We are a consumer toy brand and want a palm-sized, radio-controlled boxing robot, sold in pairs for two children to fight each other.
A contract toy maker will build it: toolroom, plastics and metalworking, decorating and assembly lines, with outside suppliers for metal parts, rubber, electronics and motors.

1. Volume: 200,000 robots a year.
2. Size: at most 110 mm tall, 90 mm wide and 90 mm deep with the arms at rest, without the flag.
3. Mass: at most 60 g, ready to play.
4. Play: our 2.4 GHz hand controller has a left and a right button. Each throws that side's fist. Alternate punches must walk the robot ahead; repeated punches on one side must turn it. Allow at least two punches a second.
5. The two hands must throw visibly different punches.
6. Toe to toe, a punch must reach the other robot's head and register as a hit. A light in the face shows hits, and the fifth stops the robot.
7. Power: one built-in 3.7 V rechargeable cell, 25 minutes of play on a charge, and a recharge within 45 minutes. Our 5 V USB lead ends in a two-pole plug of 1.25 mm pitch. The player can switch the robot off.
8. The robot carries our clip-on flag, whose clip fits a stud with a 2.6 mm neck and a 4.4 mm head.
9. Surface: smooth tables and hard indoor floors. It will fall over often, and off tables.
10. Safety: for ages 8 and up, to EN 71, EN 62115 and ASTM F963. A child must not reach the cell without a tool.
11. Looks: white armour, with a smoked, see-through face and back.

# The design

**What two buttons must do**

1. Two buttons must give punching, walking and turning. So each punch also kicks the foot on its own side: alternate kicks walk the robot, and repeated kicks on one side turn it. At 60 g the robot weighs 0.6 N, which sets the scale of the kick.

2. One reversible motor does everything. It swings a plate under the chest 22° either way; one way works the left fist and foot, the other way the right.
   - One motor a side loses. Two stalls of 0.56 A make 1.12 A and leave only 0.08 A of the cell's 1.2 A. A second train also needs two more 10.2 mm wheels in a deck 31 mm wide that already takes both legs.

3. The feet stay on the floor and push through ratchet wheels. Stepping loses: with one foot lifted, the body's middle lies nearly 5 mm inside the other sole's inner edge, so the robot topples.

**From a 7 mm motor to a swinging plate**

4. The motor is a 7 x 16 mm coreless type. It stands shaft down in a sleeve, and the plate turns on the outside of that sleeve (9.4 mm), so motor and bearing share one height. Two compound gears and an internal ring sector under the plate give 24/8 x 24/8 x 54/9 = 54 to 1 at module 0.4.

5. Plate torque at stall is 0.55 mN m x 0.75 for voltage loss x 54 x 0.7 efficiency = 15.6 mN m.
   - The leg's return spring takes 1.1 N x 11.5/23 x 12.3 mm = 6.8 mN m at the end of the stroke.
   - The other 8.8 mN m would give 8.8/12.3 x 23/31 = 0.5 N at the floor, 31 mm below the lever's pivot, if the arm took none; the arm takes its share.
   - The last pinion's teeth carry 15.6/10.8 = 1.4 N.

6. Continuous torque at the plate is only 5.7 mN m, so the controller gives a 60 ms pulse, at most every 500 ms. With the motor stalled throughout, that is 0.56 x √0.12 = 0.19 A rms, just under the motor's 0.2 A rating; 70 ms every 350 ms would make it 0.56 x √0.2 = 0.25 A. A full cell's 4.2 V would make it 0.22 A, so the controller measures the cell and chops the pulse down to 3.7 V. Heating under constant punching remains a risk. Heat, and a full stroke within 60 ms, are to be tested.

7. There is no slip clutch. The plate runs onto two stops on the hip, and the gears take the rotor's blow. The pinions therefore have fully rounded roots, and both gear pins are held at both ends. That the teeth last is not shown: 25 minutes at two punches a second bring 3,000 blows. Their load must be worked out from the rotor's inertia, and their life tested, before the gear moulds are cut.

**Fists that stay pointed ahead**

8. Each arm is a parallelogram: upper arm and rear link are both 19 mm between pivots. A single swinging arm would turn the fist sideways by the whole 68° stroke; this one carries it without turning, through 2 x 19 x sin 34° = 21 mm. The pivots are offset 2.3 and 4.6 mm, which keeps the linkage at least 48° from a dead point.

9. The shoulder axes lean differently. Relative to the body, which leans 6° forward, the left fist rises 17 mm and advances 9 mm, an uppercut. The right advances 16 mm and rises 11 mm, a straight punch. The leaning axes let the arms fall back by their own weight, without springs.

**Kick and return**

10. A lever in each leg has its tab 23 mm above the pivot and its wheel 27 mm below. It swings 13°, so the wheel sweeps 27 x 0.227 = 6.1 mm. A pawl locks the wheel on the back stroke and lets it roll on the return. The lever spring then turns plate, gears and idle motor back.

11. The ratchet has 12 teeth on an 8 mm tyre, so up to π x 8/12 = 2.1 mm of a stroke can be lost before it locks. Finer teeth with the same back slope would be shallower than the present 0.6 mm. With one foot kicking, I expect the body to advance 2 to 3 mm a punch.

**A head that feels a punch**

12. The head hangs on a cross shaft 6.5 mm ahead of the motor's axis, so that a blow from below nods it too if it lands behind the shaft. A lug 9.8 mm below the shaft presses a 0.25 N switch, which takes 2.5 mN m. A 10° nod moves the lug 1.7 mm; the switch closes at 0.5 mm.

**Cell, board and leads in the backpack**

13. The backpack holds a 60 mAh cell and the main board. At the fastest punching the motor draws 0.56 x 0.12 = 0.067 A on average, and radio and lamp bring that to about 0.095 A, so 60/95 gives 38 minutes. The aerial rises into a tower, so that its upper half stands above cell and motor.

14. Two motor leads pass through the torso and four go under the nape to the head. The flat plugs have 2, 3 and 4 poles, so none fits another's socket. A resettable fuse backs up the pulse timer, but its 0.75 A trip lies above the 0.56 A stall, so it may not trip. The controller therefore wakes the motor's driver through a capacitor, which fills within 0.2 s and then lets the driver sleep, so that an output that hangs can't hold the motor on. Capacitor, resistor and diode take about 2 x 3 mm of the main board, whose chips are not drawn. This cut-off is to be tested with the controller hung in mid-pulse.

**Making 200,000 a year**

- Shells, arms, rear wheels and head bracket: injection-moulded ABS, with walls of about 1 mm. Legs, torso, forearms and helmet split into halves, so that pivots and trapped pieces can be closed in between them.
- Levers, pawls, front wheels, plate and motor pinion: moulded acetal, for sliding and wear. Compound gears: moulded PA6.
- Visor and backpack cover: moulded smoked polycarbonate. Tyres: moulded TPE, held by a ridge on the hub.
- Eight headed pins: cold-headed steel, knurled and pressed in. Springs: coiled steel wire. Two circuit boards: FR4.
- Bought: motor, cell with foam tape and pad, switches, sockets and plugs, nine plain steel pins, and twenty 1.7 x 5 mm tapping screws.
- Upper arm, lever, pawl, tyre and rear wheel each serve both sides from one mould.

**Assembly and service**

1. Fit pawl, pawl spring, wheel with tyre, and pins to each lever. Keep pawl, ratchet and front axle dry; grease the gears and other pivots.
2. Lay shafts, lever, spring and rear wheel in the inner leg half; close with three screws.
3. Set the rear link on its peg on each arm base, and pin on the upper arm. Close the forearm over elbow pin and fist, cement it and press in the link pin.
4. Press the pinion on the motor and the motor into the hip.
5. Slide both legs into the gear deck and screw them from above. Add gear pins, gears and hip; drive four screws; drop on the plate.
6. Lay the rear torso on its back. Lay in the lower body, arms and head bracket with its shaft and board; close the chest with two screws.
7. Cement visor and helmet round the head shaft.
8. Screw on the tray; fit cell, foam pad and board; plug in the leads; close the cover with four screws.

The backpack opens for a new cell or board. Helmet and forearms are cemented and are not serviceable.

**Check against the brief**

1. 200,000 a year: the processes suit it; cavities per mould and line times have yet to be worked out.
2. Size: met, at about 96 mm tall, 79 mm wide and 77 mm deep, against 110, 90 and 90 mm.
3. Mass: met on estimates of 44 to 51 g, against 60 g; to be weighed.
4. Two punches a second: the timer allows just 2. Return of arms and levers within 0.44 s, walking and turning are to be tested. No radio chip is drawn yet; it must be chosen to match your hand controller, and both robots of a pair tried together.
5. Different punches: met as drawn, since the left rises 17 mm and advances 9 mm, and the right rises 11 mm and advances 16 mm. The re-aimed arms must keep such a difference.
6. Reaching the head: met in depth only when the robots stand offset. The middle of each fist's front ends 19 to 20 mm beyond the toes, and a face stands about 13 mm behind its own. Missed sideways when the robots stand square: the right fist passes 26.5 mm off the middle and clears the head, and the left, at 18.5 mm, only grazes it. Players must stand the robots offset. The left fist also ends only about 2 mm below the nod axis, and its upward push on the face, ahead of that axis, works against the nod, so registering hits is to be tested. Both arms must be re-aimed: the right fist has to end at least 15 mm and the left 7 mm further in, to come within the head's 12 mm half width, and the left also lower on the face. Shoulder axes, links and paddles are to be worked out anew, which may cost reach. At rest, too, the fists have to clear the other robot's: left and right now stand 8 and 4 mm ahead of the toes, so square on they meet and hold the toes 12 mm apart, with only 6 mm of reach to spare. Light and hit count: provided for in the wiring, but lamp and controller are not drawn; to be tested.
7. Play time: met only on paper, with about 13 minutes to spare; to be tested. Recharge: 60/150 gives 24 minutes plus the final taper; to be tested. Charging socket: it has the two poles and 1.25 mm pitch, but makes differ in shape, so your plug must be tried in it and the socket matched to it. Off switch: met, as it cuts drive and controller.
8. Flag stud: met, 2.6 and 4.4 mm.
9. Smooth floors: to be tested with the walk. The soles clear the floor by only 0.9 mm, so carpet is out. Falls are to be tested.
10. Cell behind screws: met, with four in the backpack cover. The standards are to be tested.
11. Looks: met, with white shells and a smoked, clear visor and backpack cover.

**Open point**

The model that follows still lacks the re-aimed arms. They hold up its release, and must be settled before any mould for them or for the plate with its paddles is cut.

design.py (build123d, millimetres) builds the pieces and their assembly, and ends with product, the parts list, where each made piece names the folder of its shop programs. Its other words: bodies: what moves as one, the first standing still; joins: how the copies of a body hold; joints: a tree, each at 0 in the pose drawn; stops: copies that meet at the end of a range; loops: pins that close a linkage; couples: gears, screws, belts and cables; followers: pushed along until they touch; rolls: how it runs on the floor; springs: their two ends; cables: drawn only; order: each copy with the way it comes from, and how far; show: about six seconds of the product at work; along: threaded on before the wire is fixed; yearly: how many are made in a year; spec: the ratings, loads, sizes and flows of such a product; drives: what moves each axis; tools: tool points with their payload. Part 1 of 3:

FILE: design.py
"""Radio-controlled boxing robot toy: one motor swings a rotary plate, which throws a fist and kicks a foot on either side."""

import math
from functools import cache

from build123d import *


# Outlines are lists of corners; a third number rounds that corner. Half outlines are completed by both().
WALL, THIN_WALL = 1.1, 1  # the thin wall lies under relief
DRAFT, SHUT_OFF = 1, 3
PLAY, CLOSE_PLAY = 0.2, 0.12  # running fits, on the diameter
GEAR_PLAY, JOURNAL_PLAY, REGISTER = 0.1, 0.15, 0.08  # gear on pin, plate on sleeve, deck in hip: together they open no mesh by more than 0.15
LEAD_IN = 0.3
SEAT = 0.1  # round trapped pieces
LOCATE = 0.04  # round captive pins and cemented pegs
PIN_GRIP, PINION_GRIP, MOTOR_GRIP, RIB_CRUSH, TYRE_STRETCH = 0.02, 0.05, 0.03, 0.09, 0.3  # press fits, on the diameter

# Tapping screws, pins and pegs
SCREW_D, SCREW_L, SCREW_HEAD_D, SCREW_HEAD_H = 1.7, 5, 3.2, 1.4
SCREW_PILOT, SCREW_PILOT_DEPTH, SCREW_CLEAR, SCREW_WELL = 1.35, 4.5, 1.95, 3.5
BOSS_D, CUP_D = 3.7, 5.5
AXLE_D = 1.5
RIVET_D, RIVET_HEAD_D, RIVET_HEAD_H = 1.6, 2.7, 0.8
SHOULDER_PIN_L, FRONT_AXLE_L, PAWL_PIN_L = 10, 8, 4.7
KNURL_L = 3.1  # rolled up to 1.7, which bites 0.12 into its hole; drawn plain
PEG_D, PEG_L = 1.5, 2.5

# Left leg, on the floor; outlines are (y, z) unless they say otherwise
SEAM_X, SEAM_LEAN = 15.4, 0.11  # the halves meet on a plane that leans inward
INNER_SLIM = 0.94  # the inner half stands out less than the outer
SOLE = [(-27.7, 2.2, 0.7), (-25.7, 0.9, 0.7), (-9.7, 0.9, 0.6), (-6.4, 6.2, 0.6), (-8.1, 8.1, 0.4), (-24.9, 7.7, 0.5)]
SOLE_FLANK = [(-21.2, 2.2, 0.7), (-19.9, 1.1, 0.7), (-9.9, 1.1, 0.6), (-6.8, 6.2, 0.6), (-8.3, 7.8, 0.4), (-19, 7.5, 0.5)]
SOLE_X, TOE_HALF, SOLE_HALF = 15.2, 7.4, 10
TOE_NOTCH = [(-28.7, 0), (-24.95, 0), (-24.85, 1.4), (-26.4, 2.45), (-24.85, 5.5), (-28.7, 5.5)]
TOE_NOTCH_HALF = 4.3
SOLE_GROOVE, SOLE_GROOVE_Y, SOLE_GROOVE_DEPTH = [(-2.5, 0), (-0.2, 0), (2.1, 4.9), (-0.1, 4.9)], (-16.4, -11.2), 0.6
DOME = [  # (height, fall per mm rearward, outline out from the seam and y)
    (7, 0, [(0, -22.6), (4.8, -22.3, 3), (8.9, -16.5, 8), (9.4, -8.3, 1), (0, -8)]),
    (11.4, 0.2, [(0, -19.4), (4.4, -19.1, 3), (8, -13.8, 7), (8.7, -6.4, 1), (0, -6.1)]),
    (16, 0.45, [(0, -13.4), (3.2, -13.2, 3), (6.1, -9.6, 5), (7.4, -4.3, 1), (0, -4)]),
]
INSTEP = [(-23.3, 7), (-23.6, 9.4, 0.4), (-14.9, 16.1, 0.4), (-12, 14.8), (-12, 7)]
INSTEP_FLANK = [(-20.9, 7.1), (-20.9, 8.4, 0.4), (-13.4, 14.6, 0.4), (-12.1, 14), (-12.1, 7.1)]
INSTEP_HALF, INSTEP_FLANK_HALF = 4.8, 5.6
SHIN = [
    (5, 0, [(0, -20.2), (3.2, -20, 1), (8.8, -12, 12), (10.1, 1, 10), (7, 9.6, 3), (0, 9.8)]),
    (22, 0, [(0, -11.3), (2.9, -11.15, 1), (7.1, -8, 6), (7.5, 0.4, 6), (5.5, 6.1, 2.2), (0, 6.3)]),
    (37, 0, [(0, -7.9), (2.6, -7.8, 1), (5.4, -5.4, 3), (5.6, 0, 4), (4.3, 3.1, 1.5), (0, 3.3)]),
]
SHIN_SIDE = [(-21, 20), (-14.8, 15.6), (-4, 9.3), (12, 9.3), (12, 30), (-2, 34), (-21, 38)]
SHIN_RIBS = [[(-13.6, 15.2), (-8.5, 19.3), (-2.2, 26.6)], [(-6.8, 10.6), (-3.6, 17.7), (0.2, 26.2)], [(-12.4, 14.9), (-8, 12.4), (-3, 10)]]  # arcs; the last is the hem
RIB_W, RIB_H = 0.9, 0.35
KNEE_PAD = [
    (22.5, 0, [(0, -11.9), (1.2, -11.8), (2.2, -11.5), (2.4, -8), (0, -7.9)]),
    (24, 0, [(0, -12), (1.7, -11.9), (3.3, -10.8), (3.6, -7), (0, -6.9)]),
    (33.5, 0.4, [(0, -10.8), (2.1, -10.6), (4.6, -7.4), (4.8, -4.5), (0, -4.4)]),
]
KNEE_FRAME = [
    (20.4, 0, [(0, -11.6), (2.5, -11.5), (3, -11), (3.2, -8), (0, -7.9)]),
    (21.5, 0, [(0, -11.9), (2.9, -11.75), (4, -10.6), (4.2, -7), (0, -6.9)]),
    (33, 0.4, [(0, -10.3), (2.3, -10.1), (5.2, -6.9), (5.4, -4.5), (0, -4.4)]),
]
KNEE_BAND = [
    (33.2, 0.4, [(0, -11), (2.2, -10.8), (4.9, -7.4), (5, -4), (0, -3.9)]),
    (38, 0.5, [(0, -10), (2.2, -9.8), (4.8, -6.4), (4.9, -3.5), (0, -3.4)]),
]
KNEE_ROOM = [(-9.5, 27), (-9.4, 33), (-8.8, 36.1), (-5.2, 34.4), (-3, 36.5), (-3, 27)]
ANKLE_ROOM = [(-10.4, 9), (-8.8, 15), (0, 15), (0, 9)]
KNEE_DISC = dict(at=(0, 30), d=9, face_d=6.8, out=7.8, bevel=1.2, slot=5)
ANKLE_DISC = dict(at=(2.9, 11.4), d=12.8, face_d=9.2, out=10.7, bevel=1.7, slot=6.4)
DISC_SLOT_W, DISC_SLOT_DEPTH, DISC_SLOT_LEAN = 0.9, 0.4, 15
THIGH_FOOT = [(0, -5.4), (2.4, -5.3, 1), (4.2, -3.2, 1), (4.3, 2, 1), (2.8, 3.8, 1), (0, 3.9)]  # (out from the seam, y)
THIGH_TOP = [(0, -7.4), (3.2, -7.3, 1), (5.3, -4.6, 1), (5.4, 3.2, 1), (3.6, 5.6, 1), (0, 5.7)]
THIGH_Z = (32, 45)
KEEL = [(-12, 2.2), (20, 2.2), (20, 14.5), (-4, 13.4), (-8, 11.6), (-12, 7.6)]
KEEL_X = (9.4, 22)
POD = [(13.5, 2.2, 0.5), (35.6, 2.2, 0.7), (35.7, 5, 2), (31.2, 12.2, 0.8), (26.2, 12.4, 0.4), (27.7, 21.3, 1), (24, 22.9, 6), (15.6, 19.8, 9), (13.9, 12)]
POD_FLANK = [(14.6, 2.4, 0.5), (35.3, 2.4, 0.6), (35.4, 5, 2), (31, 11.9, 0.8), (25.9, 12.1, 0.6), (27, 19.6, 1), (24, 20.9, 5), (17, 18.3, 7), (15.4, 12)]
WHEEL_BAY = [(14.7, 3.2), (20, 3.2), (21, 0), (42, 0), (42, 20), (27.5, 20), (24, 21.8, 5), (16.5, 19, 8), (15, 12)]
WHEEL_BAY_FLANK, WHEEL_SLOT_Y = [(27.4, 19.25), (24, 20.45, 5), (17.5, 17.9, 7), (15.9, 12)], (-13.9, 10.5)
POD_X, POD_BEVEL = (10.6, 22), 1.5
FIN_ROOT = [(15, 2.5, 0.4), (35.1, 2.5, 0.6), (35.1, 4.8, 0.6), (30.3, 10, 0.6), (25.4, 4.3, 1), (15, 4, 0.4)]
FIN_TIP = [(21.3, 2.7, 0.4), (29.2, 2.7, 0.6), (29.2, 4.4, 0.6), (28.2, 5.6, 0.6), (26.9, 4.1, 1), (21.3, 3.9, 0.4)]
FIN_X = (21.4, 35)
FIN_CORE = [[(26, 3.5), (34.4, 3.5), (32.6, 6.2), (28.4, 6.2)], [(27.6, 3.7), (30.2, 3.7), (29.6, 5.3), (28.7, 5.3)]]
LEG_SCREWS = [(16.5, -22.8, 3.9), (15.2, -7.6, 25.8), (17.5, 13.4, 10.3)]  # x where the bosses meet, y, z
LEG_PILOT_DEPTHS = (8, 6, 7)  # cored down to the wall
LEG_NECK_X, LEG_NECK_Y, LEG_FLANGE, LEG_FLANGE_H = (10.6, 15.4), (-6.4, 2.8), 1.2, 2.4  # the outer half's tee, in the waist's frame
LEVER_WAY = [(-4.6, -11), (1.1, -11), (2.3, -4), (-5, -4)]  # through the tee, in the waist's frame
THIGH_SCREW = (8.4, -2.3)  # down through the deck into the inner half, in the waist's frame

# Leg lever, pawl, spring and wheels
LEVER_X, LEVER_T, LEVER_HUB_L, LEVER_FOOT_L = 12.3, 1.5, 4, 3.2
LEVER_PIVOT, LEVER_HUB_D, LEVER_AXLE_L = (-5.5, 31), 4, 8
LEVER_SWING, TAB_TOP = 13, 2.8
FRONT_WHEEL_AT, FRONT_WHEEL_D, FRONT_HUB_D, TYRE_W = (-9, 4), 8, 6, 2.9
TYRE_RIDGE_D, TYRE_RIDGE_W = 6.6, 0.9
RATCHET_TEETH, RATCHET_ROOT, RATCHET_TIP, RATCHET_W = 12, 2.3, 2.9, 1.6
PAWL_AT, PAWL_T, PAWL_HUB_D, PAWL_LIFT = (-4.7, 8.1), 1.2, 3.6, 19
PAWL_TAIL = [(-1.2, -0.9), (-0.3, -3.8, 0.3), (0.5, -3.8, 0.3), (1, -0.9)]
PAWL_SPRING_Y, PAWL_SPRING_Z, PAWL_SPRING_D, PAWL_SPRING_WIRE, PAWL_SPRING_COILS, PAWL_SPRING_FREE = -7.5, (9.1, 13.6), 1.6, 0.12, 14, 5.3  # 0.04 N: shuts the pawl in 1 ms
PAWL_SPIGOT_D, PAWL_SPIGOT_L, PAWL_SEAT_L = 1.1, 2.8, 6.4  # the long spigot keeps the spring under the channel, whose ends are open
PAWL_SEAT = [(0, 0), (1.05, 0), (1.05, -0.6), (1.75, -0.6), (1.75, 1.1, 0.4), (0, 1.1)]  # half outline of the channel across the lever
SPRING_Z, SPRING_Y, SPRING_D, SPRING_WIRE, SPRING_COILS, SPRING_FREE = 19.5, (-4, 5.3), 3, 0.25, 12, 14  # 0.7 to 1.1 N: turns the idle motor back
REAR_WHEEL_AT, REAR_WHEEL_D, REAR_WHEEL_X, REAR_AXLE_L = (30.7, 8.5), 17, (14.6, 19.4), 8

# Waist frame: origin on the motor's axis, in the hip's floor; all above the legs leans forward with it
WAIST_AT, LEAN = (0, 0.4, 52), 6
SKIRT = [  # (z, half outline in x and y)
    (-14.3, [(0, -14.4), (12.5, -14.4, 30), (20.5, -7.2, 1), (20.9, 0.4, 1), (12, 8.4), (0, 8.4)]),
    (-11.3, [(0, -14.2), (12.4, -14.2, 30), (20.3, -7.1, 1), (20.7, 0.3, 1), (11.9, 8.2), (0, 8.2)]),
    (4.3, [(0, -12.8), (9.2, -12.8, 22), (15.4, -7, 1), (15.5, 1.5, 1), (11, 5.4), (0, 5.4)]),
]
SKIRT_ARCH = [(0, -7.2), (14.3, -5.5, 3), (20.3, -15), (0, -15)]  # (x, z)
SKIRT_REAR_ARCH = [(0, -8.6), (15, -8.6, 3), (20.3, -15), (0, -15)]
HIP_RIM = [(0, 1.3), (13.2, 1.8, 0.5), (14.7, 4.2, 0.4), (25, 4.2), (25, 8), (0, 8)]  # (x, z)
HIP_RIM_SIDE = [(-7.5, 4.3), (0, 3.3, 1), (3.2, 0), (20, 0), (20, 8), (-7.5, 8)]  # (y, z)
HIP_TRAY = [(0, -11.8), (8.8, -11.8, 20), (14.2, -6.6, 0.6), (14.2, 12), (0, 12)]
HIP_REAR = [(0, 5), (11.2, 5), (13.3, 11.3, 2.8), (5, 15.5, 8), (0, 15.5)]
HIP_SPLIT_Z = -4.8
SKIRT_RIB = [(11, 4.6), (13.9, 4.6), (13.9, 7, 0.3), (11, 7)]  # at the skirt's rear end; it runs down to the hem
BUCKLE = [(-12, 1.4), (-14, 1.4, 0.3), (-16.9, -3, 0.4), (-16.7, -5.2, 0.4), (-14.4, -12.9, 0.4), (-13, -12.9, 0.3), (-12.4, -6), (-12, -6)]  # (y, z)
BUCKLE_HALF, BUCKLE_CREST_Z = 3.4, -3
BUCKLE_WINDOW = [(-15, -6.4), (-14.65, -11.6), (-18, -11.6), (-18, -6.4)]
BUCKLE_WINDOW_HALF = 1.9
HIP_SCREWS = [(7.2, -6.2), (9.4, 9.7)]
HIP_SCREW_Z, HIP_SOCKET_L = -1.7, 1.1
DECK = [(0, -8.9), (14.4, -8.9), (15.4, -7), (15.4, 1.5), (11.3, 5.6), (13.3, 11.3, 2.8), (5, 15.5, 8), (0, 15.5)]
DECK_Z, DECK_WEB = (-9.2, -8.1), [(9.4, 8), (10.6, 6.5), (12.3, 10.8, 1.5), (8.4, 13), (7.9, 10.6)]
LEG_SEAT, LEG_SEAT_Z = [(6.4, -8), (14, -8), (15.2, -6.8), (15.2, 1.5), (11.2, 5.5), (8.5, 5.5), (8.5, 0), (6.4, 0)], -7.6
LEG_BUTTRESS, LEG_RIBS_Y = [(10, 4), (12.8, 4), (11.2, 5.6), (11.2, 8), (10, 8)], (-4.6, -0.6)  # in the deck and in the hip
SLEEVE_D, SLEEVE_DRAFT, SLEEVE_TOP, SLEEVE_NECK, SLEEVE_NECK_H = 9.4, 0.6, 14.3, 5.6, 1.3
SLEEVE_FLANGE_D, SLEEVE_FLANGE_H, LEAD_HOLE = 8.4, 1, 3.4  # the motor's plug passes the hole

# Drive: 8:24, 8:24, 9:54 = 54 to 1
MOTOR_D, MOTOR_L, MOTOR_SHAFT_D, MOTOR_SHAFT_L, MOTOR_NOSE_D, MOTOR_Z = 7, 16, 1, 5, 2.5, -2.8
MODULE, PRESSURE_ANGLE, SHIFT, PINION_BACKLASH, WHEEL_BACKLASH = 0.4, 20, 0.4, 0.04, 0.08
PINION_TEETH, WHEEL_TEETH, LAST_TEETH, RING_TEETH = 8, 24, 9, 54
# Inner and outer radius of the teeth. With all play taken up, the contact ratios are 1.1 in the wheels and 1.3 in the ring.
PINION_R, WHEEL_R, LAST_R, RING_R = (1.18, 2.12), (4.14, 5.12), (1.4, 2.33), (10.5, 11.45)
GEAR_FACE, GEAR_PINS = 1.5, [(1, 8, -9.8), (1.2, 12, -8)]  # each pin's diameter, length and lower end
MOTOR_PINION_L, MOTOR_GRIP_L = 3, 2.8
GEAR_1_Z, GEAR_1_L, GEAR_2_Z, GEAR_2_L = -7.5, 3.8, -5.6, 8
MESH = MODULE * (PINION_TEETH + WHEEL_TEETH) / 2
GEAR_2_AT = (0, MODULE * (RING_TEETH - LAST_TEETH) / 2)
GEAR_1_AT = (math.sqrt(MESH**2 - GEAR_2_AT[1] ** 2 / 4), GEAR_2_AT[1] / 2)
RATIO = (WHEEL_TEETH / PINION_TEETH) ** 2 * RING_TEETH / LAST_TEETH
BRIDGE, BRIDGE_H = [(0, 7.4), (3.9, 7.4), (3.9, 9.4), (0.8, 10.3), (0, 10.3)], 4.8  # over the last pinion; it holds the top of its pin

# Rotary plate; angles are measured rearward from the side
PLATE_SWING = 22  # 2 degrees further, the idle paddle would meet the backpack
PLATE_Z, DRUM_R, PLATE_R, PLATE_CENTRE = (0.1, 6.2), 7.3, 11.2, (0, 1.6)
PLATE_HUB_R, RING_START, DRUM_POCKETS, DRUM_POCKET = 5.7, 50, range(187, 350, 44), 34
PLATE_HOLLOW = [(0, 1.3), (11, 4), (16, 16), (0, 16)]
PLATE_STOP, PLATE_STOP_H = [(5.9, 2.75), (8.3, 3.35), (6.9, 7.1), (5.5, 6)], 2  # on the hollow's end wall, at the end of the swing
LUG_ANGLE, LUG_R, LUG_W, LUG_TOP = 14, 13.6, 1.8, 2.6
PUSHER_ARM_Z = (3.9, 5.4)
PADDLE_T = 1.2
PADDLES = {-1: dict(angle=22, r=(20.4, 22.2), top=8.4), 1: dict(angle=19, r=(18.9, 20.9), top=8.4)}

# Torso; outlines are (x, z) and (y, z)
TORSO = [(0, 6.4), (11.6, 6.4, 0.6), (12.5, 11.7, 2), (10.1, 19.9, 0.8), (0, 19.9)]
TORSO_SEAM_Y, TORSO_BACK_Y = 1.5, 9
CHEST_SIDE = [(3, 4), (-8.6, 4), (-12.1, 11.8, 0.3), (-6.9, 19.5, 1), (-6, 22), (3, 22)]
BREASTPLATE = [(-9, 7.3), (-10.4, 7.3), (-12.7, 12.4, 0.4), (-7.5, 19.6, 0.8), (-5, 19.6), (-5, 18.8), (-11, 12)]
BREASTPLATE_ROOM = [(-4, 6), (-9, 6), (-11.3, 12.2), (-6, 19.5), (-4, 19.5)]
BREASTPLATE_HALF, CHEST_GROOVE = 5.3, (5.35, 6.45, 0.4)
BELLY = [(3.1, [(0, -9.4), (2.9, -9.4, 0.4), (3.6, -7.8), (0, -7.8)]), (11.9, [(0, -12.5), (4.3, -12.5, 0.4), (6.3, -7.8), (0, -7.8)])]  # (z, half outline)
STRAP, STRAP_FRONT = [(7.9, 17.6), (9.7, 17.6), (9.7, 21, 0.4), (7.9, 21, 0.4)], [(3, 16), (-8.7, 16), (-8.7, 17.7), (-6.2, 21.2, 1), (-6, 23), (3, 23)]
COLLAR_HALF, COLLAR_Y, COLLAR_TOP = 5.3, (-6.2, 5.6), 23
CHEST_SCREW, CHEST_SCREW_Y, CHEST_SOCKET_L = (8.8, 9.8), -8, 1.5
TRAY_SCREW = (6, 16.9)
ARM_NECK, ARM_NECK_Z = [(0, 2.5), (3.3, 1.1), (3.3, -1.1), (0, -2.5)], 15.2  # half outline about the seam
WIRE_D, WIRE_BEND, MOTOR_WIRE_Z, MOTOR_WIRE_SLOT = 0.6, 1.8, 17, (3.8, 2.2)

# Arms, in their own frames: x outward, y rearward, z along the shoulder pin
SHOULDERS = {1: dict(at=(17.1, 1, 17.6), pitch=-32, roll=51.5, yaw=-2), -1: dict(at=(17.2, 1.4, 18), pitch=-22, roll=24, yaw=5)}
UPPER_ARM_L, LINK_AT, PUNCH = 19, (2.3, 4.6), 68
CAP = [(0, -6.9), (3, -6.9, 1), (5.6, -3.2, 1), (5.6, 3.2, 1), (3, 6.9, 1), (0, 6.9)]
CAP_RIM_H, CAP_H, CAP_SLOPE, CAP_BOSS_D, CAP_TOP, CAP_WELL_D, CAP_WELL_Z = 1.7, 3.6, 1.7, 6.4, 5, 4, 3.9
CAP_RIB, CAP_RIB_W, CAP_RIB_ANGLES = [(2.2, 1.5), (6, 1.5), (5.5, 3.5, 0.6), (2.9, 4.9), (2.2, 4.9)], 3.6, (0, 135, -135)
ARM_D, ARM_X, ELBOW_NECK_D, BALL_D, BALL_FLAT = 6.2, (5.9, 14.1), 3.9, 5.9, 2.6
CAP_HUB_D, CAP_HUB_L, STOP_R, STOP_H, STOP_HALF = 3.7, 2, 4.15, 1.5, 26  # a hub and two stop lugs under the cap
BOWL = [(-0.4, 5.5), (-2.9, 5.7), (-6.9, 4), (-7.7, 1.5)]  # (z, radius of the decagon)
EYE_D, EYE_Z, LINK_PEG_D = 4.2, (-5.3, -2.7), 2.2
ELBOW_EYE_D = 3.8  # turns clear of the forearm's wall
ROD_D, ROD_Y, ROD_X, ROD_COLLAR_D, ROD_COLLAR_L = 3.7, 2.2, (3.6, 15.7), 4.5, 2.6
LINK_FIN_T, LINK_FINS = 1.4, {  # (x, z); the left one is cut back to pass over the skirt's rim
    1: [(2.6, -4.6), (10.6, -4.6), (6.8, -6.7, 3), (4.4, -9.4, 0.5), (3, -9.4, 0.5)],
    -1: [(2.6, -4.6), (10.6, -4.6), (7.4, -7.2, 3), (5.6, -10.1, 0.5), (3.4, -10.1, 0.7)],
}
FOREARM_SEAM = -2.5
FOREARM_TOP = [  # (z, outline)
    (FOREARM_SEAM, [(-5.2, 2.5), (-1, 7.3), (4.2, 7.3), (5.8, 5.6), (5.9, -9.5), (6.6, -11.2), (6.6, -17), (5.2, -20), (-5.2, -20), (-6.6, -17), (-6.6, -11.2), (-5.8, -9.5)]),
    (1.6, [(-5.1, 2.4), (-0.9, 7.2), (4.1, 7.2), (5.7, 5.5), (5.8, -9.5), (5.9, -11.2), (5.9, -16.5), (5.1, -19.9), (-5.1, -19.9), (-5.9, -16.5), (-5.9, -11.2), (-5.7, -9.5)]),
    (4.7, [(-3.9, 1.6), (-0.6, 5.6), (3.2, 5.6), (4.2, 4.6), (4.2, -9.5), (4.2, -11.2), (4.2, -15.5), (3.9, -19.7), (-3.9, -19.7), (-4.2, -15.5), (-4.2, -11.2), (-4.2, -9.5)]),
]
FOREARM_LOW = [
    FOREARM_TOP[0],
    (-5.7, [(-5.1, 2.4), (-0.9, 7.2), (4.1, 7.2), (5.7, 5.5), (5.8, -9.5), (6.5, -11.2), (6.5, -16.9), (5.1, -19), (-5.1, -19), (-6.5, -16.9), (-6.5, -11.2), (-5.7, -9.5)]),
    (-7, [(-3.6, 1.6), (-0.6, 6.4), (3.6, 6.4), (4.6, 5), (4.3, -9.5), (5.2, -11.3), (5.2, -16.8), (4.3, -18.7), (-4.3, -18.7), (-5.2, -16.8), (-5.2, -11.3), (-4.3, -9.5)]),
]
CUFF = [(-7, [(0, -10), (5.2, -11.3), (5.2, -16.8), (4.3, -18.7), (0, -18.7)]), (-8.6, [(0, -11.6), (3.6, -12), (3.6, -16.6), (3.2, -18), (0, -18)])]
WRIST_Y, ELBOW_BOSS_D, ELBOW_BOSS_Z, FOREARM_PEG_Y = -19, 4.6, -7.7, -12.5
ELBOW_PIN_L, ELBOW_PIN_Z, FOREARM_PEG_D = 10, -5.9, 2
LINK_PIN_L, LINK_PIN_Z = 8, -6.9  # under its head; it rivets the two halves together at the elbow
ELBOW_MOUTH = [(-4, FOREARM_SEAM), (-7, FOREARM_SEAM), (-6.8, 1), (-4.8, 3.7), (-4, 3.7)]  # (y, z)
ARMOUR = [(0, 3.2), (4.8, 1.2), (4.95, -6.2), (5.65, -8), (5.75, -13.4), (4.7, -15.6), (0, -15.6)]  # raised plate on the forearm, with a skirt on each flank
ARMOUR_ROOF = [(0, 1.6), (6.3, 1.6), (4.5, 5.3), (0, 5.3)]  # (x, z)
ARMOUR_TOP, ARMOUR_GROOVE_X, ARMOUR_RIDGE, ARMOUR_RIDGE_H = ARMOUR_ROOF[-1][1], 2.4, [(0, -0.4), (4.4, -0.4), (4.4, 1.2), (0, 3)], 0.7
HOOD, HOOD_Z = [(0, -14), (4.2, -14), (4, -24.3, 0.6), (0, -24.3)], 3.1
CLAW, CLAW_X, CLAW_T = [(-15.8, HOOD_Z + 0.5), (-16.2, 5.3), (-19, 7.4, 0.5), (-25.4, 7, 0.5), (-27.5, HOOD_Z)], 2, 1.6  # (y, z)
FINGERS, FINGERS_Z, FIST_R = [(0, -24.5), (6.1, -24.5), (6.1, -31), (0, -31)], (-7.6, 2), 1.9
PALM, PALM_Z = [(0, -19.4), (5.6, -19.4), (5.8, -27), (0, -27)], (-7.9, 2.2)
THUMB, THUMB_X = [(-19.6, -3), (-21.8, 0.9), (-25, 0.6), (-25.4, -4.4), (-27.2, -5), (-27.2, -8.2), (-22.5, -9)], (-7.7, -2)  # (y, z)
FIST_HOLLOW = [(4.55, -20.5, 1.4), (-4.6, -20.5, 1.4), (-4.95, -29.7, 1.6), (4.95, -29.7, 1.6)]
FINGER_PITCH, WRIST_HALF, WRIST_H = 3, 2.4, 4

# Head; profiles are (radius, z)
HEAD_SEAM_Y, FACE_Y = 0.7, -1.3  # the axes of the rear and the front half round
HELMET = [(0, 21.9), (9.8, 22.8, 0.6), (10.5, 25.5, 6), (10.4, 39, 0.7), (9.3, 39.2), (7.6, 40.8, 3), (2, 41.4), (0, 41.4)]
HELMET_ROOM = [(0, 19), (8.7, 21), (9.4, 25.5, 5), (9.3, 38, 1), (7.2, 39.7, 2), (2, 40.3), (0, 40.3)]
CREST, CREST_Y = [(0, 38), (9.4, 38), (9.2, 40.4, 1.2), (4.8, 42.15, 14), (1.2, 42.4), (0, 42.4)], (-5.2, 6.2)
NAPE, NAPE_HALF = [(2.5, 20), (2.5, 22.2), (13, 28.6), (13, 20)], 6
EAR = {-1: [(HEAD_SEAM_Y, 25.2), (HEAD_SEAM_Y, 38.7), (-3.6, 37.9, 1.3), (-3.6, 26.1, 1.6)], 1: [(HEAD_SEAM_Y, 25.2), (HEAD_SEAM_Y, 38.7), (7.6, 34, 1.3), (7.6, 28.4, 1.6), (3.2, 25.4, 2)]}
CREST_ROOM = [(0, 37), (8.3, 37), (8.2, 39.6, 0.6), (4.6, 41, 13), (1.2, 41.3), (0, 41.3)]
EAR_ROOM = {-1: [(HEAD_SEAM_Y, 29.6), (HEAD_SEAM_Y, 37.4), (-2.4, 36.8), (-2.4, 29.8)], 1: [(HEAD_SEAM_Y, 28.9), (HEAD_SEAM_Y, 37.3), (6.4, 33.4), (6.4, 29.1)]}
EAR_X, EAR_RECESS = 12, [(0, 28.6), (5, 29.6), (5, 32.9), (0, 35.6)]
VISOR, VISOR_R = [(-14, 24.5), (-5.8, 24.7), (-3.7, 26.5), (-3.7, 38), (-5, 39.1), (-14, 39.3)], (9.9, 10.9)  # (y, z)
EYE_WINDOW = (4.5, 31.8, 5, 3.2)  # x, z, width, height
HELMET_PEG, PEG_SLOT_L = (7.4, 28), 1.9  # the left pegs stand in a slot
NOD_AT, NOD, NOD_SHAFT_L = (-6.5, 36.4), 10, 12  # far forward, so that a blow from below nods the head too
BRACKET_HALF, BRACKET_WEB, BRACKET_FOOT_Y, BRACKET_TOP, CHIN_STOP_Y = 4, 1.6, (-5.1, 4.4), (2.4, 35.6), -6.8
HEAD_BOARD_Y, HEAD_BOARD_Z = -3.2, (22, 33.6)
HEAD_BOARD = [(-4, HEAD_BOARD_Z[0]), (4, HEAD_BOARD_Z[0]), (4, HEAD_BOARD_Z[1]), (-4, HEAD_BOARD_Z[1]), (-5.5, 31.4), (-5.5, 25.2), (-4, 23.7)]
HEAD_PADS = [(-4.5, 26.2 + 1.4 * k) for k in range(4)]  # beside the mast
HIT_SWITCH_Z, HIT_SWITCH, PLUNGER, PLUNGER_OUT, PLUNGER_TRAVEL = 26.6, (4.4, 4.4, 3.4), (1.6, 2.8), 2, 2

# Backpack; outlines are (x, z)
PACK = [(0, -8.8), (9.5, -8.8, 1), (12.5, -3.6, 1), (12.5, 27.5, 1.5), (0, 27.5)]
PACK_Y = (16, 20.8, 24.7)  # front, seam, back
CELL_BOX = [(0, 6.5), (11.5, 6.5, 0.6), (11.5, 21, 0.4), (9.6, 22.9, 0.4), (0, 22.9)]
BED_HOLLOW = [(0, 7.6), (10.4, 7.6, 0.5), (10.4, 17), (9.5, 19.4, 0.5), (0, 19.4)]  # in front of the cell's bed
TOWER_X, TOWER_Y, TOWER_Z, TOWER_R, PLINTH, PLINTH_Z = (4.3, 11.5), 18, (39.2, 41.3), 1.4, 0.7, (28.4, 29.4)
COVER_RIB_X, COVER_RIBS_Z = (8.6, 12), [(-4.2, 13.4), (16, PLINTH_Z[0])]
PACK_EARS, EAR_RING_D = [(15.5, 23.7), (14.1, -7.8)], 5.6
FLAG_STUD = dict(y=19, z=8.4, neck=2.6, d=4.4, x=(14, 15.2))
SWITCH_AT, SWITCH_BOX, SWITCH_BOX_Y = (-6.9, 6.6), [(-11.4, -4.6, 1.6), (-2.8, -4.6, 1.6), (-2.8, 13.2, 1.6), (-11.4, 13.2, 1.6)], 27.5
COVER_PANEL = [(7.2, 0), (7.2, 12.8), (0.8, 13), (-1.6, 11.2), (-1.6, 0)]
SWITCH, SWITCH_LEVER, SWITCH_TRAVEL, SWITCH_PITCH, SWITCH_HOLE, LEG_L = (8.5, 3.7, 3.5), (2, 1.5, 4), 2, 2.5, 0.9, 1.5
SOCKET_X, SOCKET_Z, SOCKET, SOCKET_PITCH, SOCKET_HOLE = 1.6, -5.4, (4.3, 4.4, 3.3), 1.25, 0.55
BOARD, BOARD_Y, BOARD_T = [(0, -7.4), (8.6, -7.4), (10.9, -3.3), (10.9, 25.3), (10.3, 25.9), (8.4, 25.9), (7.8, 24.4), (0, 24.4)], 19.1, 0.8  # the leads come over its top edge
BOARD_PEGS, BOARD_PEG_HOLE, BOARD_POSTS = [(-8.8, -1.4), (8.8, -1.4)], 1.6, [(-9.4, 24.6), (9.4, 24.6), (-5.5, -5)]
CELL, CELL_BOARD_L, CELL_Z, CELL_Y, TAPE_T, TAPE = (19, 4, 12), 3, 13.9, 12.85, 0.5, (18, 11)  # the tape also shields the pouch from the tray's screws
CELL_PAD = (16, 3, 12)  # foam, which the board squeezes by a quarter; it holds the cell on its bed and keeps the solder joints off it
WIRE_HOLE, AERIAL_PAD, HEAD_WIRE_SLOT = 0.5, (7.4, 8.6), (2.3, 8.1, 24, 25.8)
# Flat plugs of the JST ACH series, on the board's open face; their numbers of poles differ, so that none fits another's socket
PLUGS, PLUG_Z = {"Cell": dict(x=-6.6, poles=3), "Motor": dict(x=-0.8, poles=2), "Head": dict(x=5.65, poles=4)}, 21.2
PLUG_PITCH, PLUG_SOCKET_Y, PLUG_H, PLUG_WALL, PLUG_FLOOR, PLUG_LIP = 1.2, (-2.3, 2), 1.4, 0.6, 0.2, 0.3

ADD, CUT, KEEP = Mode.ADD, Mode.SUBTRACT, Mode.INTERSECT


def tan(degrees):
    return math.tan(math.radians(degrees))


def polar(r, degrees):
    return r * math.cos(math.radians(degrees)), r * math.sin(math.radians(degrees))


def at_x(x, per_y=0, per_z=0):
    return lambda y, z: Vector(x + per_y * y + per_z * z, y, z)


def at_y(y, per_x=0, per_z=0):
    return lambda x, z: Vector(x, y + per_x * x + per_z * z, z)


def at_z(z, per_x=0, per_y=0):
    return lambda x, y: Vector(x, y, z + per_x * x + per_y * y)


def flipped(corners, sign=-1):
    return [(sign * c[0], *c[1:]) for c in corners]


def shifted(corners, a, b=0):
    return [(c[0] + a, c[1] + b, *c[2:]) for c in corners]


def both(half):
    """The whole outline from a half that starts and ends on the middle line."""
    side = half[1:-1]
    start, end = ([] if tip[1] == near[1] else [tip] for tip, near in ((half[0], side[0]), (half[-1], side[-1])))
    return start + side + end + flipped(side[::-1])


def rect(a0, a1, b0, b1, r=0):
    return [(a0, b0, r), (a1, b0, r), (a1, b1, r), (a0, b1, r)]


def inset(corners, t):
    """The outline moved inward by t."""
    ring = [Vector(*c[:2]) for c in corners]
    turn = math.copysign(1, sum(a.cross(b).Z for a, b in zip(ring, ring[1:] + ring[:1])))
    moved = []
    for k, corner in enumerate(corners):
        u, v = (ring[k] - ring[k - 1]).normalized(), (ring[(k + 1) % len(ring)] - ring[k]).normalized()
        p = ring[k] + Vector(0, 0, turn).cross(u + v) * (t / (1 + u.dot(v)))
        r = corner[2] if len(corner) > 2 else 0
        moved.append((p.X, p.Y, r and max(r - math.copysign(1, turn * u.cross(v).Z) * t, 0.2)))
    return moved


def outline(corners, at):
    """A sketch of lines and corner arcs on the plane at."""
    ring, runs = [at(*c[:2]) for c in corners], []
    for k, corner in enumerate(corners):
        p, r = ring[k], corner[2] if len(corner) > 2 else 0
        a, b = ring[k - 1] - p, ring[(k + 1) % len(ring)] - p
        half = math.radians(a.get_angle(b)) / 2
        r = min(r, 0.49 * min(a.length, b.length) * math.tan(half))
        u, v = a.normalized(), b.normalized()
        runs.append([p + u * (r / math.tan(half)), p + (u + v).normalized() * (r / math.sin(half) - r), p + v * (r / math.tan(half))] if r else [p])
    edges = []
    for run, following in zip(runs, runs[1:] + runs[:1]):
        if len(run) == 3:
            edges.append(Edge.make_three_point_arc(*run))
        edges.append(Edge.make_line(run[-1], following[0]))
    return Face(Wire(edges))


def blend(*sketches, edge=0, ruled=True, mode=ADD):
    """Feature: a loft through the sketches; edge rounds the rim of the last."""
    with BuildPart() as feature:
        loft(sketches, ruled=ruled)
        if edge:
            fillet(feature.faces().sort_by_distance(sketches[-1].center())[0].edges(), edge)
    add(feature.part, mode=mode)


def pad(at, start, end, corners, draft=DRAFT, edge=0, mode=ADD):
    """Feature: the outline extruded from start to end, narrowing by the draft."""
    blend(outline(corners, at(start)), outline(inset(corners, abs(end - start) * tan(draft)), at(end)), edge=edge, mode=mode)


def pocket(at, start, end, corners, draft=DRAFT):
    pad(at, start, end, corners, draft, mode=CUT)


def boss(at, start, end, centre, d, draft=0, edge=0, mode=ADD):
    """Feature: a round boss of diameter d at start, narrowing by the draft."""
    foot, tip, length = at(start)(*centre), at(end)(*centre), abs(end - start)
    with BuildPart(Plane(foot, z_dir=tip - foot)) as feature:
        if draft:
            Cone(d / 2, d / 2 - length * tan(draft), length, align=(Align.CENTER, Align.CENTER, Align.MIN))
        else:
            Cylinder(d / 2, length, align=(Align.CENTER, Align.CENTER, Align.MIN))
        if edge:
            chamfer(feature.faces().filter_by(GeomType.PLANE).sort_by_distance(tip)[0].edges(), edge)
    add(feature.part, mode=mode)


def bore(at, start, end, centre, d, draft=0, lead=0):
    """Feature: a cored hole from its mouth at start; lead chamfers the mouth."""
    boss(at, start, end, centre, d, draft, mode=CUT)
    if lead:
        boss(at, start, start + math.copysign(2 * lead, end - start), centre, d + 2 * lead, 45, mode=CUT)


def mirrored(shape):
    return mirror(shape, Plane.YZ, mode=Mode.PRIVATE)


WAIST = Location(WAIST_AT, (LEAN, 0, 0))


# Legs. side is 1 for the outer half and -1 for the inner half of the left leg.


def seam_x(z):
    return SEAM_X - SEAM_LEAN * z


def off_seam(side, d):
    """The plane that lies d out from the seam, for (y, z) outlines."""
    return at_x(SEAM_X + side * d, per_z=-SEAM_LEAN)


def across_leg(side, z, fall=0, front=0, rise=0):
    """A level through the half, for (out from the seam, y) outlines; it falls rearward from y = front and rises outward."""

    def at(d, y):
        height = z - fall * (y - front) + rise * d
        return Vector(seam_x(height) + (d if side > 0 else -INNER_SLIM * d), y, height)

    return at


def hollow(half, t):
    """A half outline moved inward by t; it stays open to the seam."""
    return [(d if k not in (0, len(half) - 1) else -1, y, r) for k, (d, y, r) in enumerate(inset(half, t))]


def in_waist(x):
    """A plane at x for (y, z) outlines that are given in the waist's frame."""
    return lambda y, z: (WAIST * Pos(x, y, z)).position


def waist_level(z):
    """A plane at z for (x, y) outlines that are given in the waist's frame."""
    return lambda x, y: (WAIST * Pos(x, y, z)).position


def shin(side, wall=0):
    """The shin's outer body, or with wall its room."""
    with BuildPart() as part:
        blend(*[outline(hollow(half, wall) if wall else half, across_leg(side, z)) for z, _, half in SHIN], ruled=False)
        pad(at_x, SEAM_X - side * 6, SEAM_X + side * 12, inset(SHIN_SIDE, wall), mode=KEEP)
    return part.part


def joint_disc(side, at, d, face_d, out, bevel, slot):
    """Feature: a moulded knee or ankle disc with its slot."""
    out *= 1 if side > 0 else INNER_SLIM
    tilt = Plane((seam_x(at[1]) + side * (out - bevel), *at), x_dir=(0, 1, 0), z_dir=(side, 0, side * SEAM_LEAN))
    with BuildPart() as disc:
        boss(at_x, seam_x(at[1]) - side * 2, seam_x(at[1]) + side * (out + 1), at, d + 0.2, DRAFT)
        split(bisect_by=Plane((SEAM_X, 0, 0), z_dir=(side, 0, side * SEAM_LEAN)))
        with BuildSketch(Plane(tilt.origin, x_dir=tilt.x_dir, z_dir=tilt.x_dir.cross(tilt.z_dir))):
            Polygon((0, bevel), (0, -out - 3), (d, -out - 3), (d, -(d / 2) * bevel / ((d - face_d) / 2)), (face_d / 2, bevel), align=None)
        revolve(axis=Axis(tilt.origin, tilt.z_dir), mode=KEEP)
        with BuildSketch(tilt.offset(bevel)):
            RectangleRounded(DISC_SLOT_W, slot, DISC_SLOT_W / 3, rotation=-side * DISC_SLOT_LEAN)
        extrude(amount=-DISC_SLOT_DEPTH, taper=10, mode=CUT)
    add(disc.part)

@cache
def leg_skin(side):
    seam, outer = off_seam(side, 0), side > 0
    with BuildPart() as skin:
        flank = at_x(SOLE_X + side * (SOLE_HALF + 0.8), per_y=side * 0.05)
        blend(outline(SOLE, seam), outline(inset(SOLE, 0.15), at_x(SOLE_X + side * TOE_HALF)), outline(SOLE_FLANK, flank))
        for y in SOLE_GROOVE_Y:
            groove = shifted(SOLE_GROOVE, y)
            floor = at_x(SOLE_X + side * (SOLE_HALF + 0.8 - SOLE_GROOVE_DEPTH), per_y=side * 0.05)
            blend(outline(groove, floor), outline(inset(groove, -0.2), at_x(SOLE_X + side * 12)), mode=CUT)
        blend(*[outline(half, across_leg(side, z, fall, half[0][1])) for z, fall, half in DOME], ruled=False)
        blend(outline(INSTEP, seam), outline(inset(INSTEP, 0.09), off_seam(side, INSTEP_HALF)), outline(INSTEP_FLANK, off_seam(side, INSTEP_FLANK_HALF)))
        add(shin(side))
        if outer:
            with BuildPart(mode=Mode.PRIVATE) as ribs:
                with BuildSketch(Plane.YZ.offset(SEAM_X + 1)):
                    for arc in SHIN_RIBS:
                        SlotArc(Edge.make_three_point_arc(*arc), RIB_W)
                extrude(amount=12)
                add(shin(side).moved(Pos(RIB_H, 0, 0)), mode=KEEP)
            add(ribs.part)
        for levels in (KNEE_FRAME, KNEE_PAD, KNEE_BAND):
            rises = [0.03] + [0] * (len(levels) - 2) + [-0.03]
            blend(*[outline(half, across_leg(side, z, fall, half[0][1], rise)) for (z, fall, half), rise in zip(levels, rises)])
        joint_disc(side, **KNEE_DISC)
        joint_disc(side, **ANKLE_DISC)
        with BuildPart():
            blend(outline(THIGH_FOOT, across_leg(side, THIGH_Z[0])), outline(THIGH_TOP, across_leg(side, THIGH_Z[1])))
            split(bisect_by=Plane(WAIST * Pos(0, 0, DECK_Z[0])), keep=Keep.BOTTOM)
        if outer:
            front, rear = LEG_NECK_Y
            low, high = DECK_Z[0] - 1, LEG_SEAT_Z + SEAT / 2
            flange = [(rear + LEG_FLANGE, high), (rear + LEG_FLANGE, high + LEG_FLANGE_H), (front - LEG_FLANGE, high + LEG_FLANGE_H), (front - LEG_FLANGE, high)]
            tee = [(front, low), (rear, low), (rear, high), *flange, (front, high)]
            with BuildPart():
                root, tip = LEG_NECK_X[0] - 0.5, LEG_NECK_X[1]
                crowned = [(y, z + (tip - root) * tan(SHUT_OFF) * (z > high)) for y, z in tee]
                blend(outline(crowned, in_waist(root)), outline(inset(tee, (tip - root) * tan(0.5)), in_waist(tip)))
                split(bisect_by=Plane((SEAM_X, 0, 0), z_dir=(1, 0, SEAM_LEAN)))
                split(bisect_by=Plane(WAIST * Location((*DECK[3], 0), (0, 0, 45)) * Rot(0, 90, 0)), keep=Keep.BOTTOM)
        blend(outline(KEEL, seam), outline(inset(KEEL, 0.15), at_x(KEEL_X[outer])), edge=0.8)
        blend(outline(POD, seam), outline(inset(POD, 0.12), at_x(POD_X[outer] - side * POD_BEVEL)), outline(POD_FLANK, at_x(POD_X[outer])))
        if outer:
            blend(outline(FIN_ROOT, at_x(FIN_X[0])), outline(FIN_TIP, at_x(FIN_X[1])), edge=0.3)
            for x, y, z in LEG_SCREWS:
                bore(at_x, x + WALL, 27, (y, z), SCREW_WELL - 0.1, -0.5)
    return skin.part


def leg_openings(side):
    """The toe's notch and the front wheel's slot; both lean for the mould's shut-off."""
    with BuildPart() as openings:
        pad(at_x, SOLE_X - side * 1.5, SOLE_X + side * TOE_NOTCH_HALF, TOE_NOTCH, SHUT_OFF)
        pad(at_x, SEAM_X - side * 1.5, KEEL_X[side > 0] - side * (WALL + 0.1), rect(*WHEEL_SLOT_Y, -1, 5), SHUT_OFF)
    return openings.part


def wheel_bay(side):
    flank_x = POD_X[side > 0]
    drawn = [rim if 0 < k < 6 else wall for k, (wall, rim) in enumerate(zip(inset(WHEEL_BAY, 0.12), inset(WHEEL_BAY, 0.42)))]
    flank = outline([*inset(WHEEL_BAY, 0.5)[:5], *WHEEL_BAY_FLANK], at_x(flank_x - side * (THIN_WALL + 0.05)))
    with BuildPart() as bay:
        blend(outline(WHEEL_BAY, off_seam(side, -1)), outline(drawn, at_x(flank_x - side * (POD_BEVEL + 0.5))), flank)
    return bay.part


def leg_room(side):
    """All that is hollow in one half."""
    past, outer = off_seam(side, -1), side > 0
    with BuildPart() as room:
        toe = [(y + 0.9 * (y < -20), z, r) for y, z, r in inset(SOLE, THIN_WALL)]
        flank = outline(inset(SOLE_FLANK, THIN_WALL), at_x(SOLE_X + side * (SOLE_HALF - 1.5)))
        blend(outline(toe, past), outline(inset(toe, 0.15), at_x(SOLE_X + side * (TOE_HALF - 0.7))), flank)
        with BuildPart():
            levels = [across_leg(side, z + lift, fall - lift / 4 * bool(fall), half[0][1], -0.02 * lift) for (z, fall, half), lift in zip(DOME, (-1, -0.6, 0.6))]
            blend(*[outline(hollow(half, THIN_WALL + 0.2), level) for (_, _, half), level in zip(DOME, levels)], ruled=False)
            split(bisect_by=Plane((0, DOME[0][2][-1][1], 0), z_dir=(-side * 0.03, -1, 0)).offset(side * 0.03 * -SEAM_X))
        pad(at_x, seam_x(31) - side * 2, seam_x(31) + side * 2.4, KNEE_ROOM, 4)
        pad(at_x, SEAM_X - side * 4, LEVER_X + side * (PAWL_SEAT_L / 2 + 0.4) + 1.5 * outer, ANKLE_ROOM)
        add(shin(side, THIN_WALL))
        for disc in (KNEE_DISC, ANKLE_DISC):
            x = seam_x(disc["at"][1])
            boss(at_x, x - side * 2, x + side * (disc["out"] * (1 if outer else INNER_SLIM) - 1.5), disc["at"], disc["d"] - 2 * THIN_WALL, DRAFT, edge=0.8)
        with BuildPart():
            blend(outline(hollow(THIGH_FOOT, THIN_WALL), across_leg(side, THIGH_Z[0] - 0.5, rise=0.02)), outline(hollow(THIGH_TOP, THIN_WALL), across_leg(side, THIGH_Z[1])))
            split(bisect_by=Plane(WAIST * Location((SEAM_X, 0, DECK_Z[0] - WALL), (0, side, 0))), keep=Keep.BOTTOM)
        pad(lambda d: off_seam(side, d), -1, INSTEP_HALF - THIN_WALL, [(-22.2, 6), (-22.3, 8.9), (-14.8, 14.6), (-11, 14.6), (-11, 6)], 3)
        keel = [(-13.6, 3.25), (19, 3.25), (19, 13.4), (-3, 12.4), (-9.4, 10.4), (-13.6, 7.8)]
        blend(outline(keel, past), outline(inset(keel, 0.15), at_x(KEEL_X[outer] - side * THIN_WALL)))
        add(wheel_bay(side))
        if outer:
            blend(outline(FIN_CORE[0], at_x(POD_X[1] - 2)), outline(FIN_CORE[1], at_x(POD_X[1] + 8)))
    return room.part


def thigh_pilot():
    with BuildPart() as pilot:
        boss(waist_level, DECK_Z[0], LEG_SEAT_Z - SCREW_L - 0.6, THIGH_SCREW, SCREW_PILOT + 0.04, 0.6)
        boss(waist_level, DECK_Z[0], DECK_Z[0] - 2 * LEAD_IN, THIGH_SCREW, SCREW_PILOT + 2 * LEAD_IN, 45)
    return pilot.part


def leg_half(side):
    outer = side > 0
    with BuildPart() as half:
        with BuildPart() as room:
            add(leg_room(side))
            for x, y, z in LEG_SCREWS:
                if outer:
                    boss(at_x, x, 27, (y, z), CUP_D, -0.5, mode=CUT)
                else:
                    boss(at_x, seam_x(z) + 1, 3, (y, z), BOSS_D, -0.5, mode=CUT)
            (x, y, z), (heel_x, heel_y, heel_z) = LEG_SCREWS[0], LEG_SCREWS[-1]
            if outer:  # webs that tie the bosses to the wall
                pad(at_x, x, 27, [(-29, 0), (y + 1.6, 0), (y + 1.6, z + 2.2), (y - 0.6, 8), (-29, 8)], -0.5, mode=CUT)
                pad(at_x, heel_x, 27, rect(heel_y - 1.9, heel_y + 1.9, heel_z, 14), -0.5, mode=CUT)
            else:
                pad(at_x, seam_x(z) + 1, 3, [(-29, 0), (y + 1.5, 0), (y + 1.5, z), (y - 0.8, z + 1.6), (-29, z + 3.4)], -0.5, mode=CUT)
                x, y = THIGH_SCREW
                pad(in_waist, x + SCREW_D, 4, rect(y - SCREW_D, y + SCREW_D, DECK_Z[0] - SCREW_L, DECK_Z[0], 1), -0.5, mode=CUT)
            boss(at_x, LEVER_X + side * (LEVER_HUB_L / 2 + SEAT), LEVER_X + side * 9, LEVER_PIVOT, BOSS_D, -DRAFT, mode=CUT)
            boss(at_x, REAR_WHEEL_X[outer] + side * 0.25, POD_X[outer], REAR_WHEEL_AT, BOSS_D, -DRAFT, mode=CUT)
            pad(at_x, LEVER_X + side * 9, LEVER_X - side * 3, rect(SPRING_Y[1] - 0.9, 10, SPRING_Z - 2.7, SPRING_Z + 2.7), 0.5, mode=CUT)  # spring seat
        add(leg_skin(side), mode=Mode.REPLACE)
        add(room.part, mode=CUT)
        pocket(at_x, LEVER_X - side * 3, LEVER_X + side * (SPRING_D / 2 + 0.2), rect(1, SPRING_Y[1], SPRING_Z - 1.8, SPRING_Z + 1.8), 0)
        add(leg_openings(side), mode=CUT)
        bore(at_x, LEVER_X + side * (LEVER_HUB_L / 2 + SEAT), LEVER_X + side * (LEVER_AXLE_L / 2 + SEAT), LEVER_PIVOT, AXLE_D + LOCATE, lead=0.2)
        bore(at_x, REAR_WHEEL_X[outer] + side * 0.25, sum(REAR_WHEEL_X) / 2 - 0.2 + side * (REAR_AXLE_L / 2 + SEAT), REAR_WHEEL_AT, AXLE_D + LOCATE, lead=0.2)
        for (x, y, z), depth in zip(LEG_SCREWS, LEG_PILOT_DEPTHS):
            if outer:
                bore(at_x, x, x + WALL, (y, z), SCREW_CLEAR)
                bore(at_x, seam_x(z) - 1, x, (y, z), BOSS_D + 0.25)
            else:
                boss(at_x, seam_x(z) - 0.5, x, (y, z), BOSS_D, 0.5, edge=0.3)
                bore(at_x, x, x - depth, (y, z), SCREW_PILOT + 0.04, 0.6, lead=0.2)
        if outer:
            pocket(in_waist, LEG_NECK_X[0] - 2, LEVER_X + LEVER_T / 2 + 0.5, LEVER_WAY)
        else:
            add(thigh_pilot(), mode=CUT)
    return half.part


@cache
def make_left_outer_leg():
    return leg_half(1)


@cache
def make_left_inner_leg():
    return leg_half(-1)


def make_right_outer_leg():
    return mirrored(make_left_outer_leg())


def make_right_inner_leg():
    return mirrored(make_left_inner_leg())


def make_leg_lever():
    """Flat lever about its pivot; the same piece serves both legs."""
    tab_rear = (LEVER_X - LEVER_T / 2) * tan(LUG_ANGLE)
    tab = [tuple(in_waist(0)(y, z))[1:] for y, z in ((tab_rear, 0), (tab_rear, TAB_TOP), (tab_rear - 2.6, TAB_TOP))]
    stop_y = LEG_SCREWS[1][1] + BOSS_D / 2 + 0.03
    (wheel_y, wheel_z), (pawl_y, pawl_z), seat_y = FRONT_WHEEL_AT, PAWL_AT, SPRING_Y[0]
    front = [(-0.6, 39, 3), (-5.2, 32.4), (-6.6, 29.6), (stop_y, 28, 1), (stop_y, 23.5, 4), (PAWL_SPRING_Y - 1.2, PAWL_SPRING_Z[1] + 0.5), (wheel_y - 1.4, wheel_z + 1)]
    spring_seat = shifted([(0, -2), (0, -0.9), (1.8, -0.7, 0.3), (1.8, 0.7, 0.3), (0, 0.9), (0, 2)], seat_y, SPRING_Z)
    rear = [(wheel_y, wheel_z - 1.2), (pawl_y + 1.2, pawl_z - 0.6), (pawl_y - 0.8, 12, 4), *spring_seat, (-2.7, 25, 4), (-2.6, 31, 2), (1.7, 38, 4)]
    with BuildPart() as lever:
        pad(at_x, -LEVER_T / 2, LEVER_T / 2, shifted([tab[0], (*tab[1], 0.3), (*tab[2], 0.3), *front, *rear], -LEVER_PIVOT[0], -LEVER_PIVOT[1]), 0)
        pad(at_x, -PAWL_SEAT_L / 2, PAWL_SEAT_L / 2, shifted(both(PAWL_SEAT), PAWL_SPRING_Y - LEVER_PIVOT[0], PAWL_SPRING_Z[1] - LEVER_PIVOT[1]), 0)
        pin_seats = [(at, LEVER_FOOT_L, BOSS_D, RIVET_D - PIN_GRIP) for at in (FRONT_WHEEL_AT, PAWL_AT)]
        for (y, z), length, d, hole in [(LEVER_PIVOT, LEVER_HUB_L, LEVER_HUB_D, AXLE_D + PLAY), *pin_seats]:
            centre = (y - LEVER_PIVOT[0], z - LEVER_PIVOT[1])
            boss(at_x, -length / 2, length / 2, centre, d)
            for side in (1, -1):
                bore(at_x, side * length / 2, 0, centre, hole, lead=0.2)
    return lever.part


def make_pawl():
    """Its spring holds it in the ratchet, where it stops the wheel from rolling back; its tail limits its lift."""
    tip_y, tip_z = FRONT_WHEEL_AT[0] - PAWL_AT[0], FRONT_WHEEL_AT[1] + RATCHET_ROOT - PAWL_AT[1]
    back = PAWL_SPRING_Z[0] - PAWL_AT[1]
    with BuildPart() as pawl:
        pad(at_x, 0, PAWL_T, [(tip_y + 0.03, tip_z + 0.04), (tip_y + 0.03, back, 0.3), (-0.6, back), (-0.6, -1.2), (tip_y + 1.6, tip_z + 0.6)], 0)
        boss(at_z, back, back + PAWL_SPIGOT_L, (PAWL_T / 2, PAWL_SPRING_Y - PAWL_AT[0]), PAWL_SPIGOT_D, edge=0.2)
        pad(at_x, 0, PAWL_T, PAWL_TAIL, 0)
        boss(at_x, 0, PAWL_T, (0, 0), PAWL_HUB_D)
        bore(at_x, PAWL_T, 0, (0, 0), RIVET_D + PLAY)
    return pawl.part


@cache
def make_left_front_wheel():
    pitch = 360 / RATCHET_TEETH
    teeth = [polar(r, 90 + k * pitch + ahead) for k in range(RATCHET_TEETH) for r, ahead in ((RATCHET_ROOT, 0), (RATCHET_TIP, 0), (RATCHET_TIP, 5))]
    with BuildPart() as wheel:
        pad(at_x, 0, RATCHET_W, teeth, 0)
        boss(at_x, RATCHET_W, RATCHET_W + TYRE_W, (0, 0), FRONT_HUB_D, edge=0.3)
        for way in (1, -1):  # the ridge that keeps the tyre in its place
            boss(at_x, RATCHET_W + TYRE_W / 2, RATCHET_W + (TYRE_W + way * TYRE_RIDGE_W) / 2, (0, 0), TYRE_RIDGE_D, edge=0.15)
        bore(at_x, RATCHET_W + TYRE_W, 0, (0, 0), RIVET_D + PLAY, lead=0.2)
    return wheel.part


def make_right_front_wheel():
    return mirrored(make_left_front_wheel())


def make_tyre():
    with BuildPart() as tyre:
        with BuildSketch(Plane.YZ):
            Circle(FRONT_WHEEL_D / 2)
            Circle((FRONT_HUB_D - TYRE_STRETCH) / 2, mode=CUT)
        extrude(amount=TYRE_W / 2, both=True)
        chamfer(tyre.edges().filter_by(GeomType.CIRCLE).group_by(SortBy.RADIUS)[-1], 0.3)
        boss(at_x, -TYRE_RIDGE_W / 2, TYRE_RIDGE_W / 2, (0, 0), TYRE_RIDGE_D - TYRE_STRETCH, mode=CUT)
    return tyre.part


def make_rear_wheel():
    """Flat outside, dished inside."""
    r, width = REAR_WHEEL_D / 2, REAR_WHEEL_X[1] - REAR_WHEEL_X[0]
    hub, web, rim = BOSS_D / 2, width - THIN_WALL, r - THIN_WALL
    section = [(0, 0), (0, hub), (web, hub + 0.05, 0.4), (web, rim - 0.07, 0.4), (0, rim), (0, r, 0.3), (width, r - 0.08, 0.6), (width, 0)]
    with BuildPart() as wheel:
        revolve(outline(section, at_z(0)), Axis.X)
        bore(at_x, 0, width, (0, 0), AXLE_D + PLAY, lead=0.2)
    return wheel.part


def coil(d, wire, ends):
    with BuildPart() as spring:
        with BuildSketch():
            Circle(d / 2)
            Circle(d / 2 - wire, mode=CUT)
        extrude(amount=ends[1] - ends[0])
    return spring.part


def make_lever_spring():
    return coil(SPRING_D, SPRING_WIRE, SPRING_Y)


def make_pawl_spring():
    return coil(PAWL_SPRING_D, PAWL_SPRING_WIRE, PAWL_SPRING_Z)
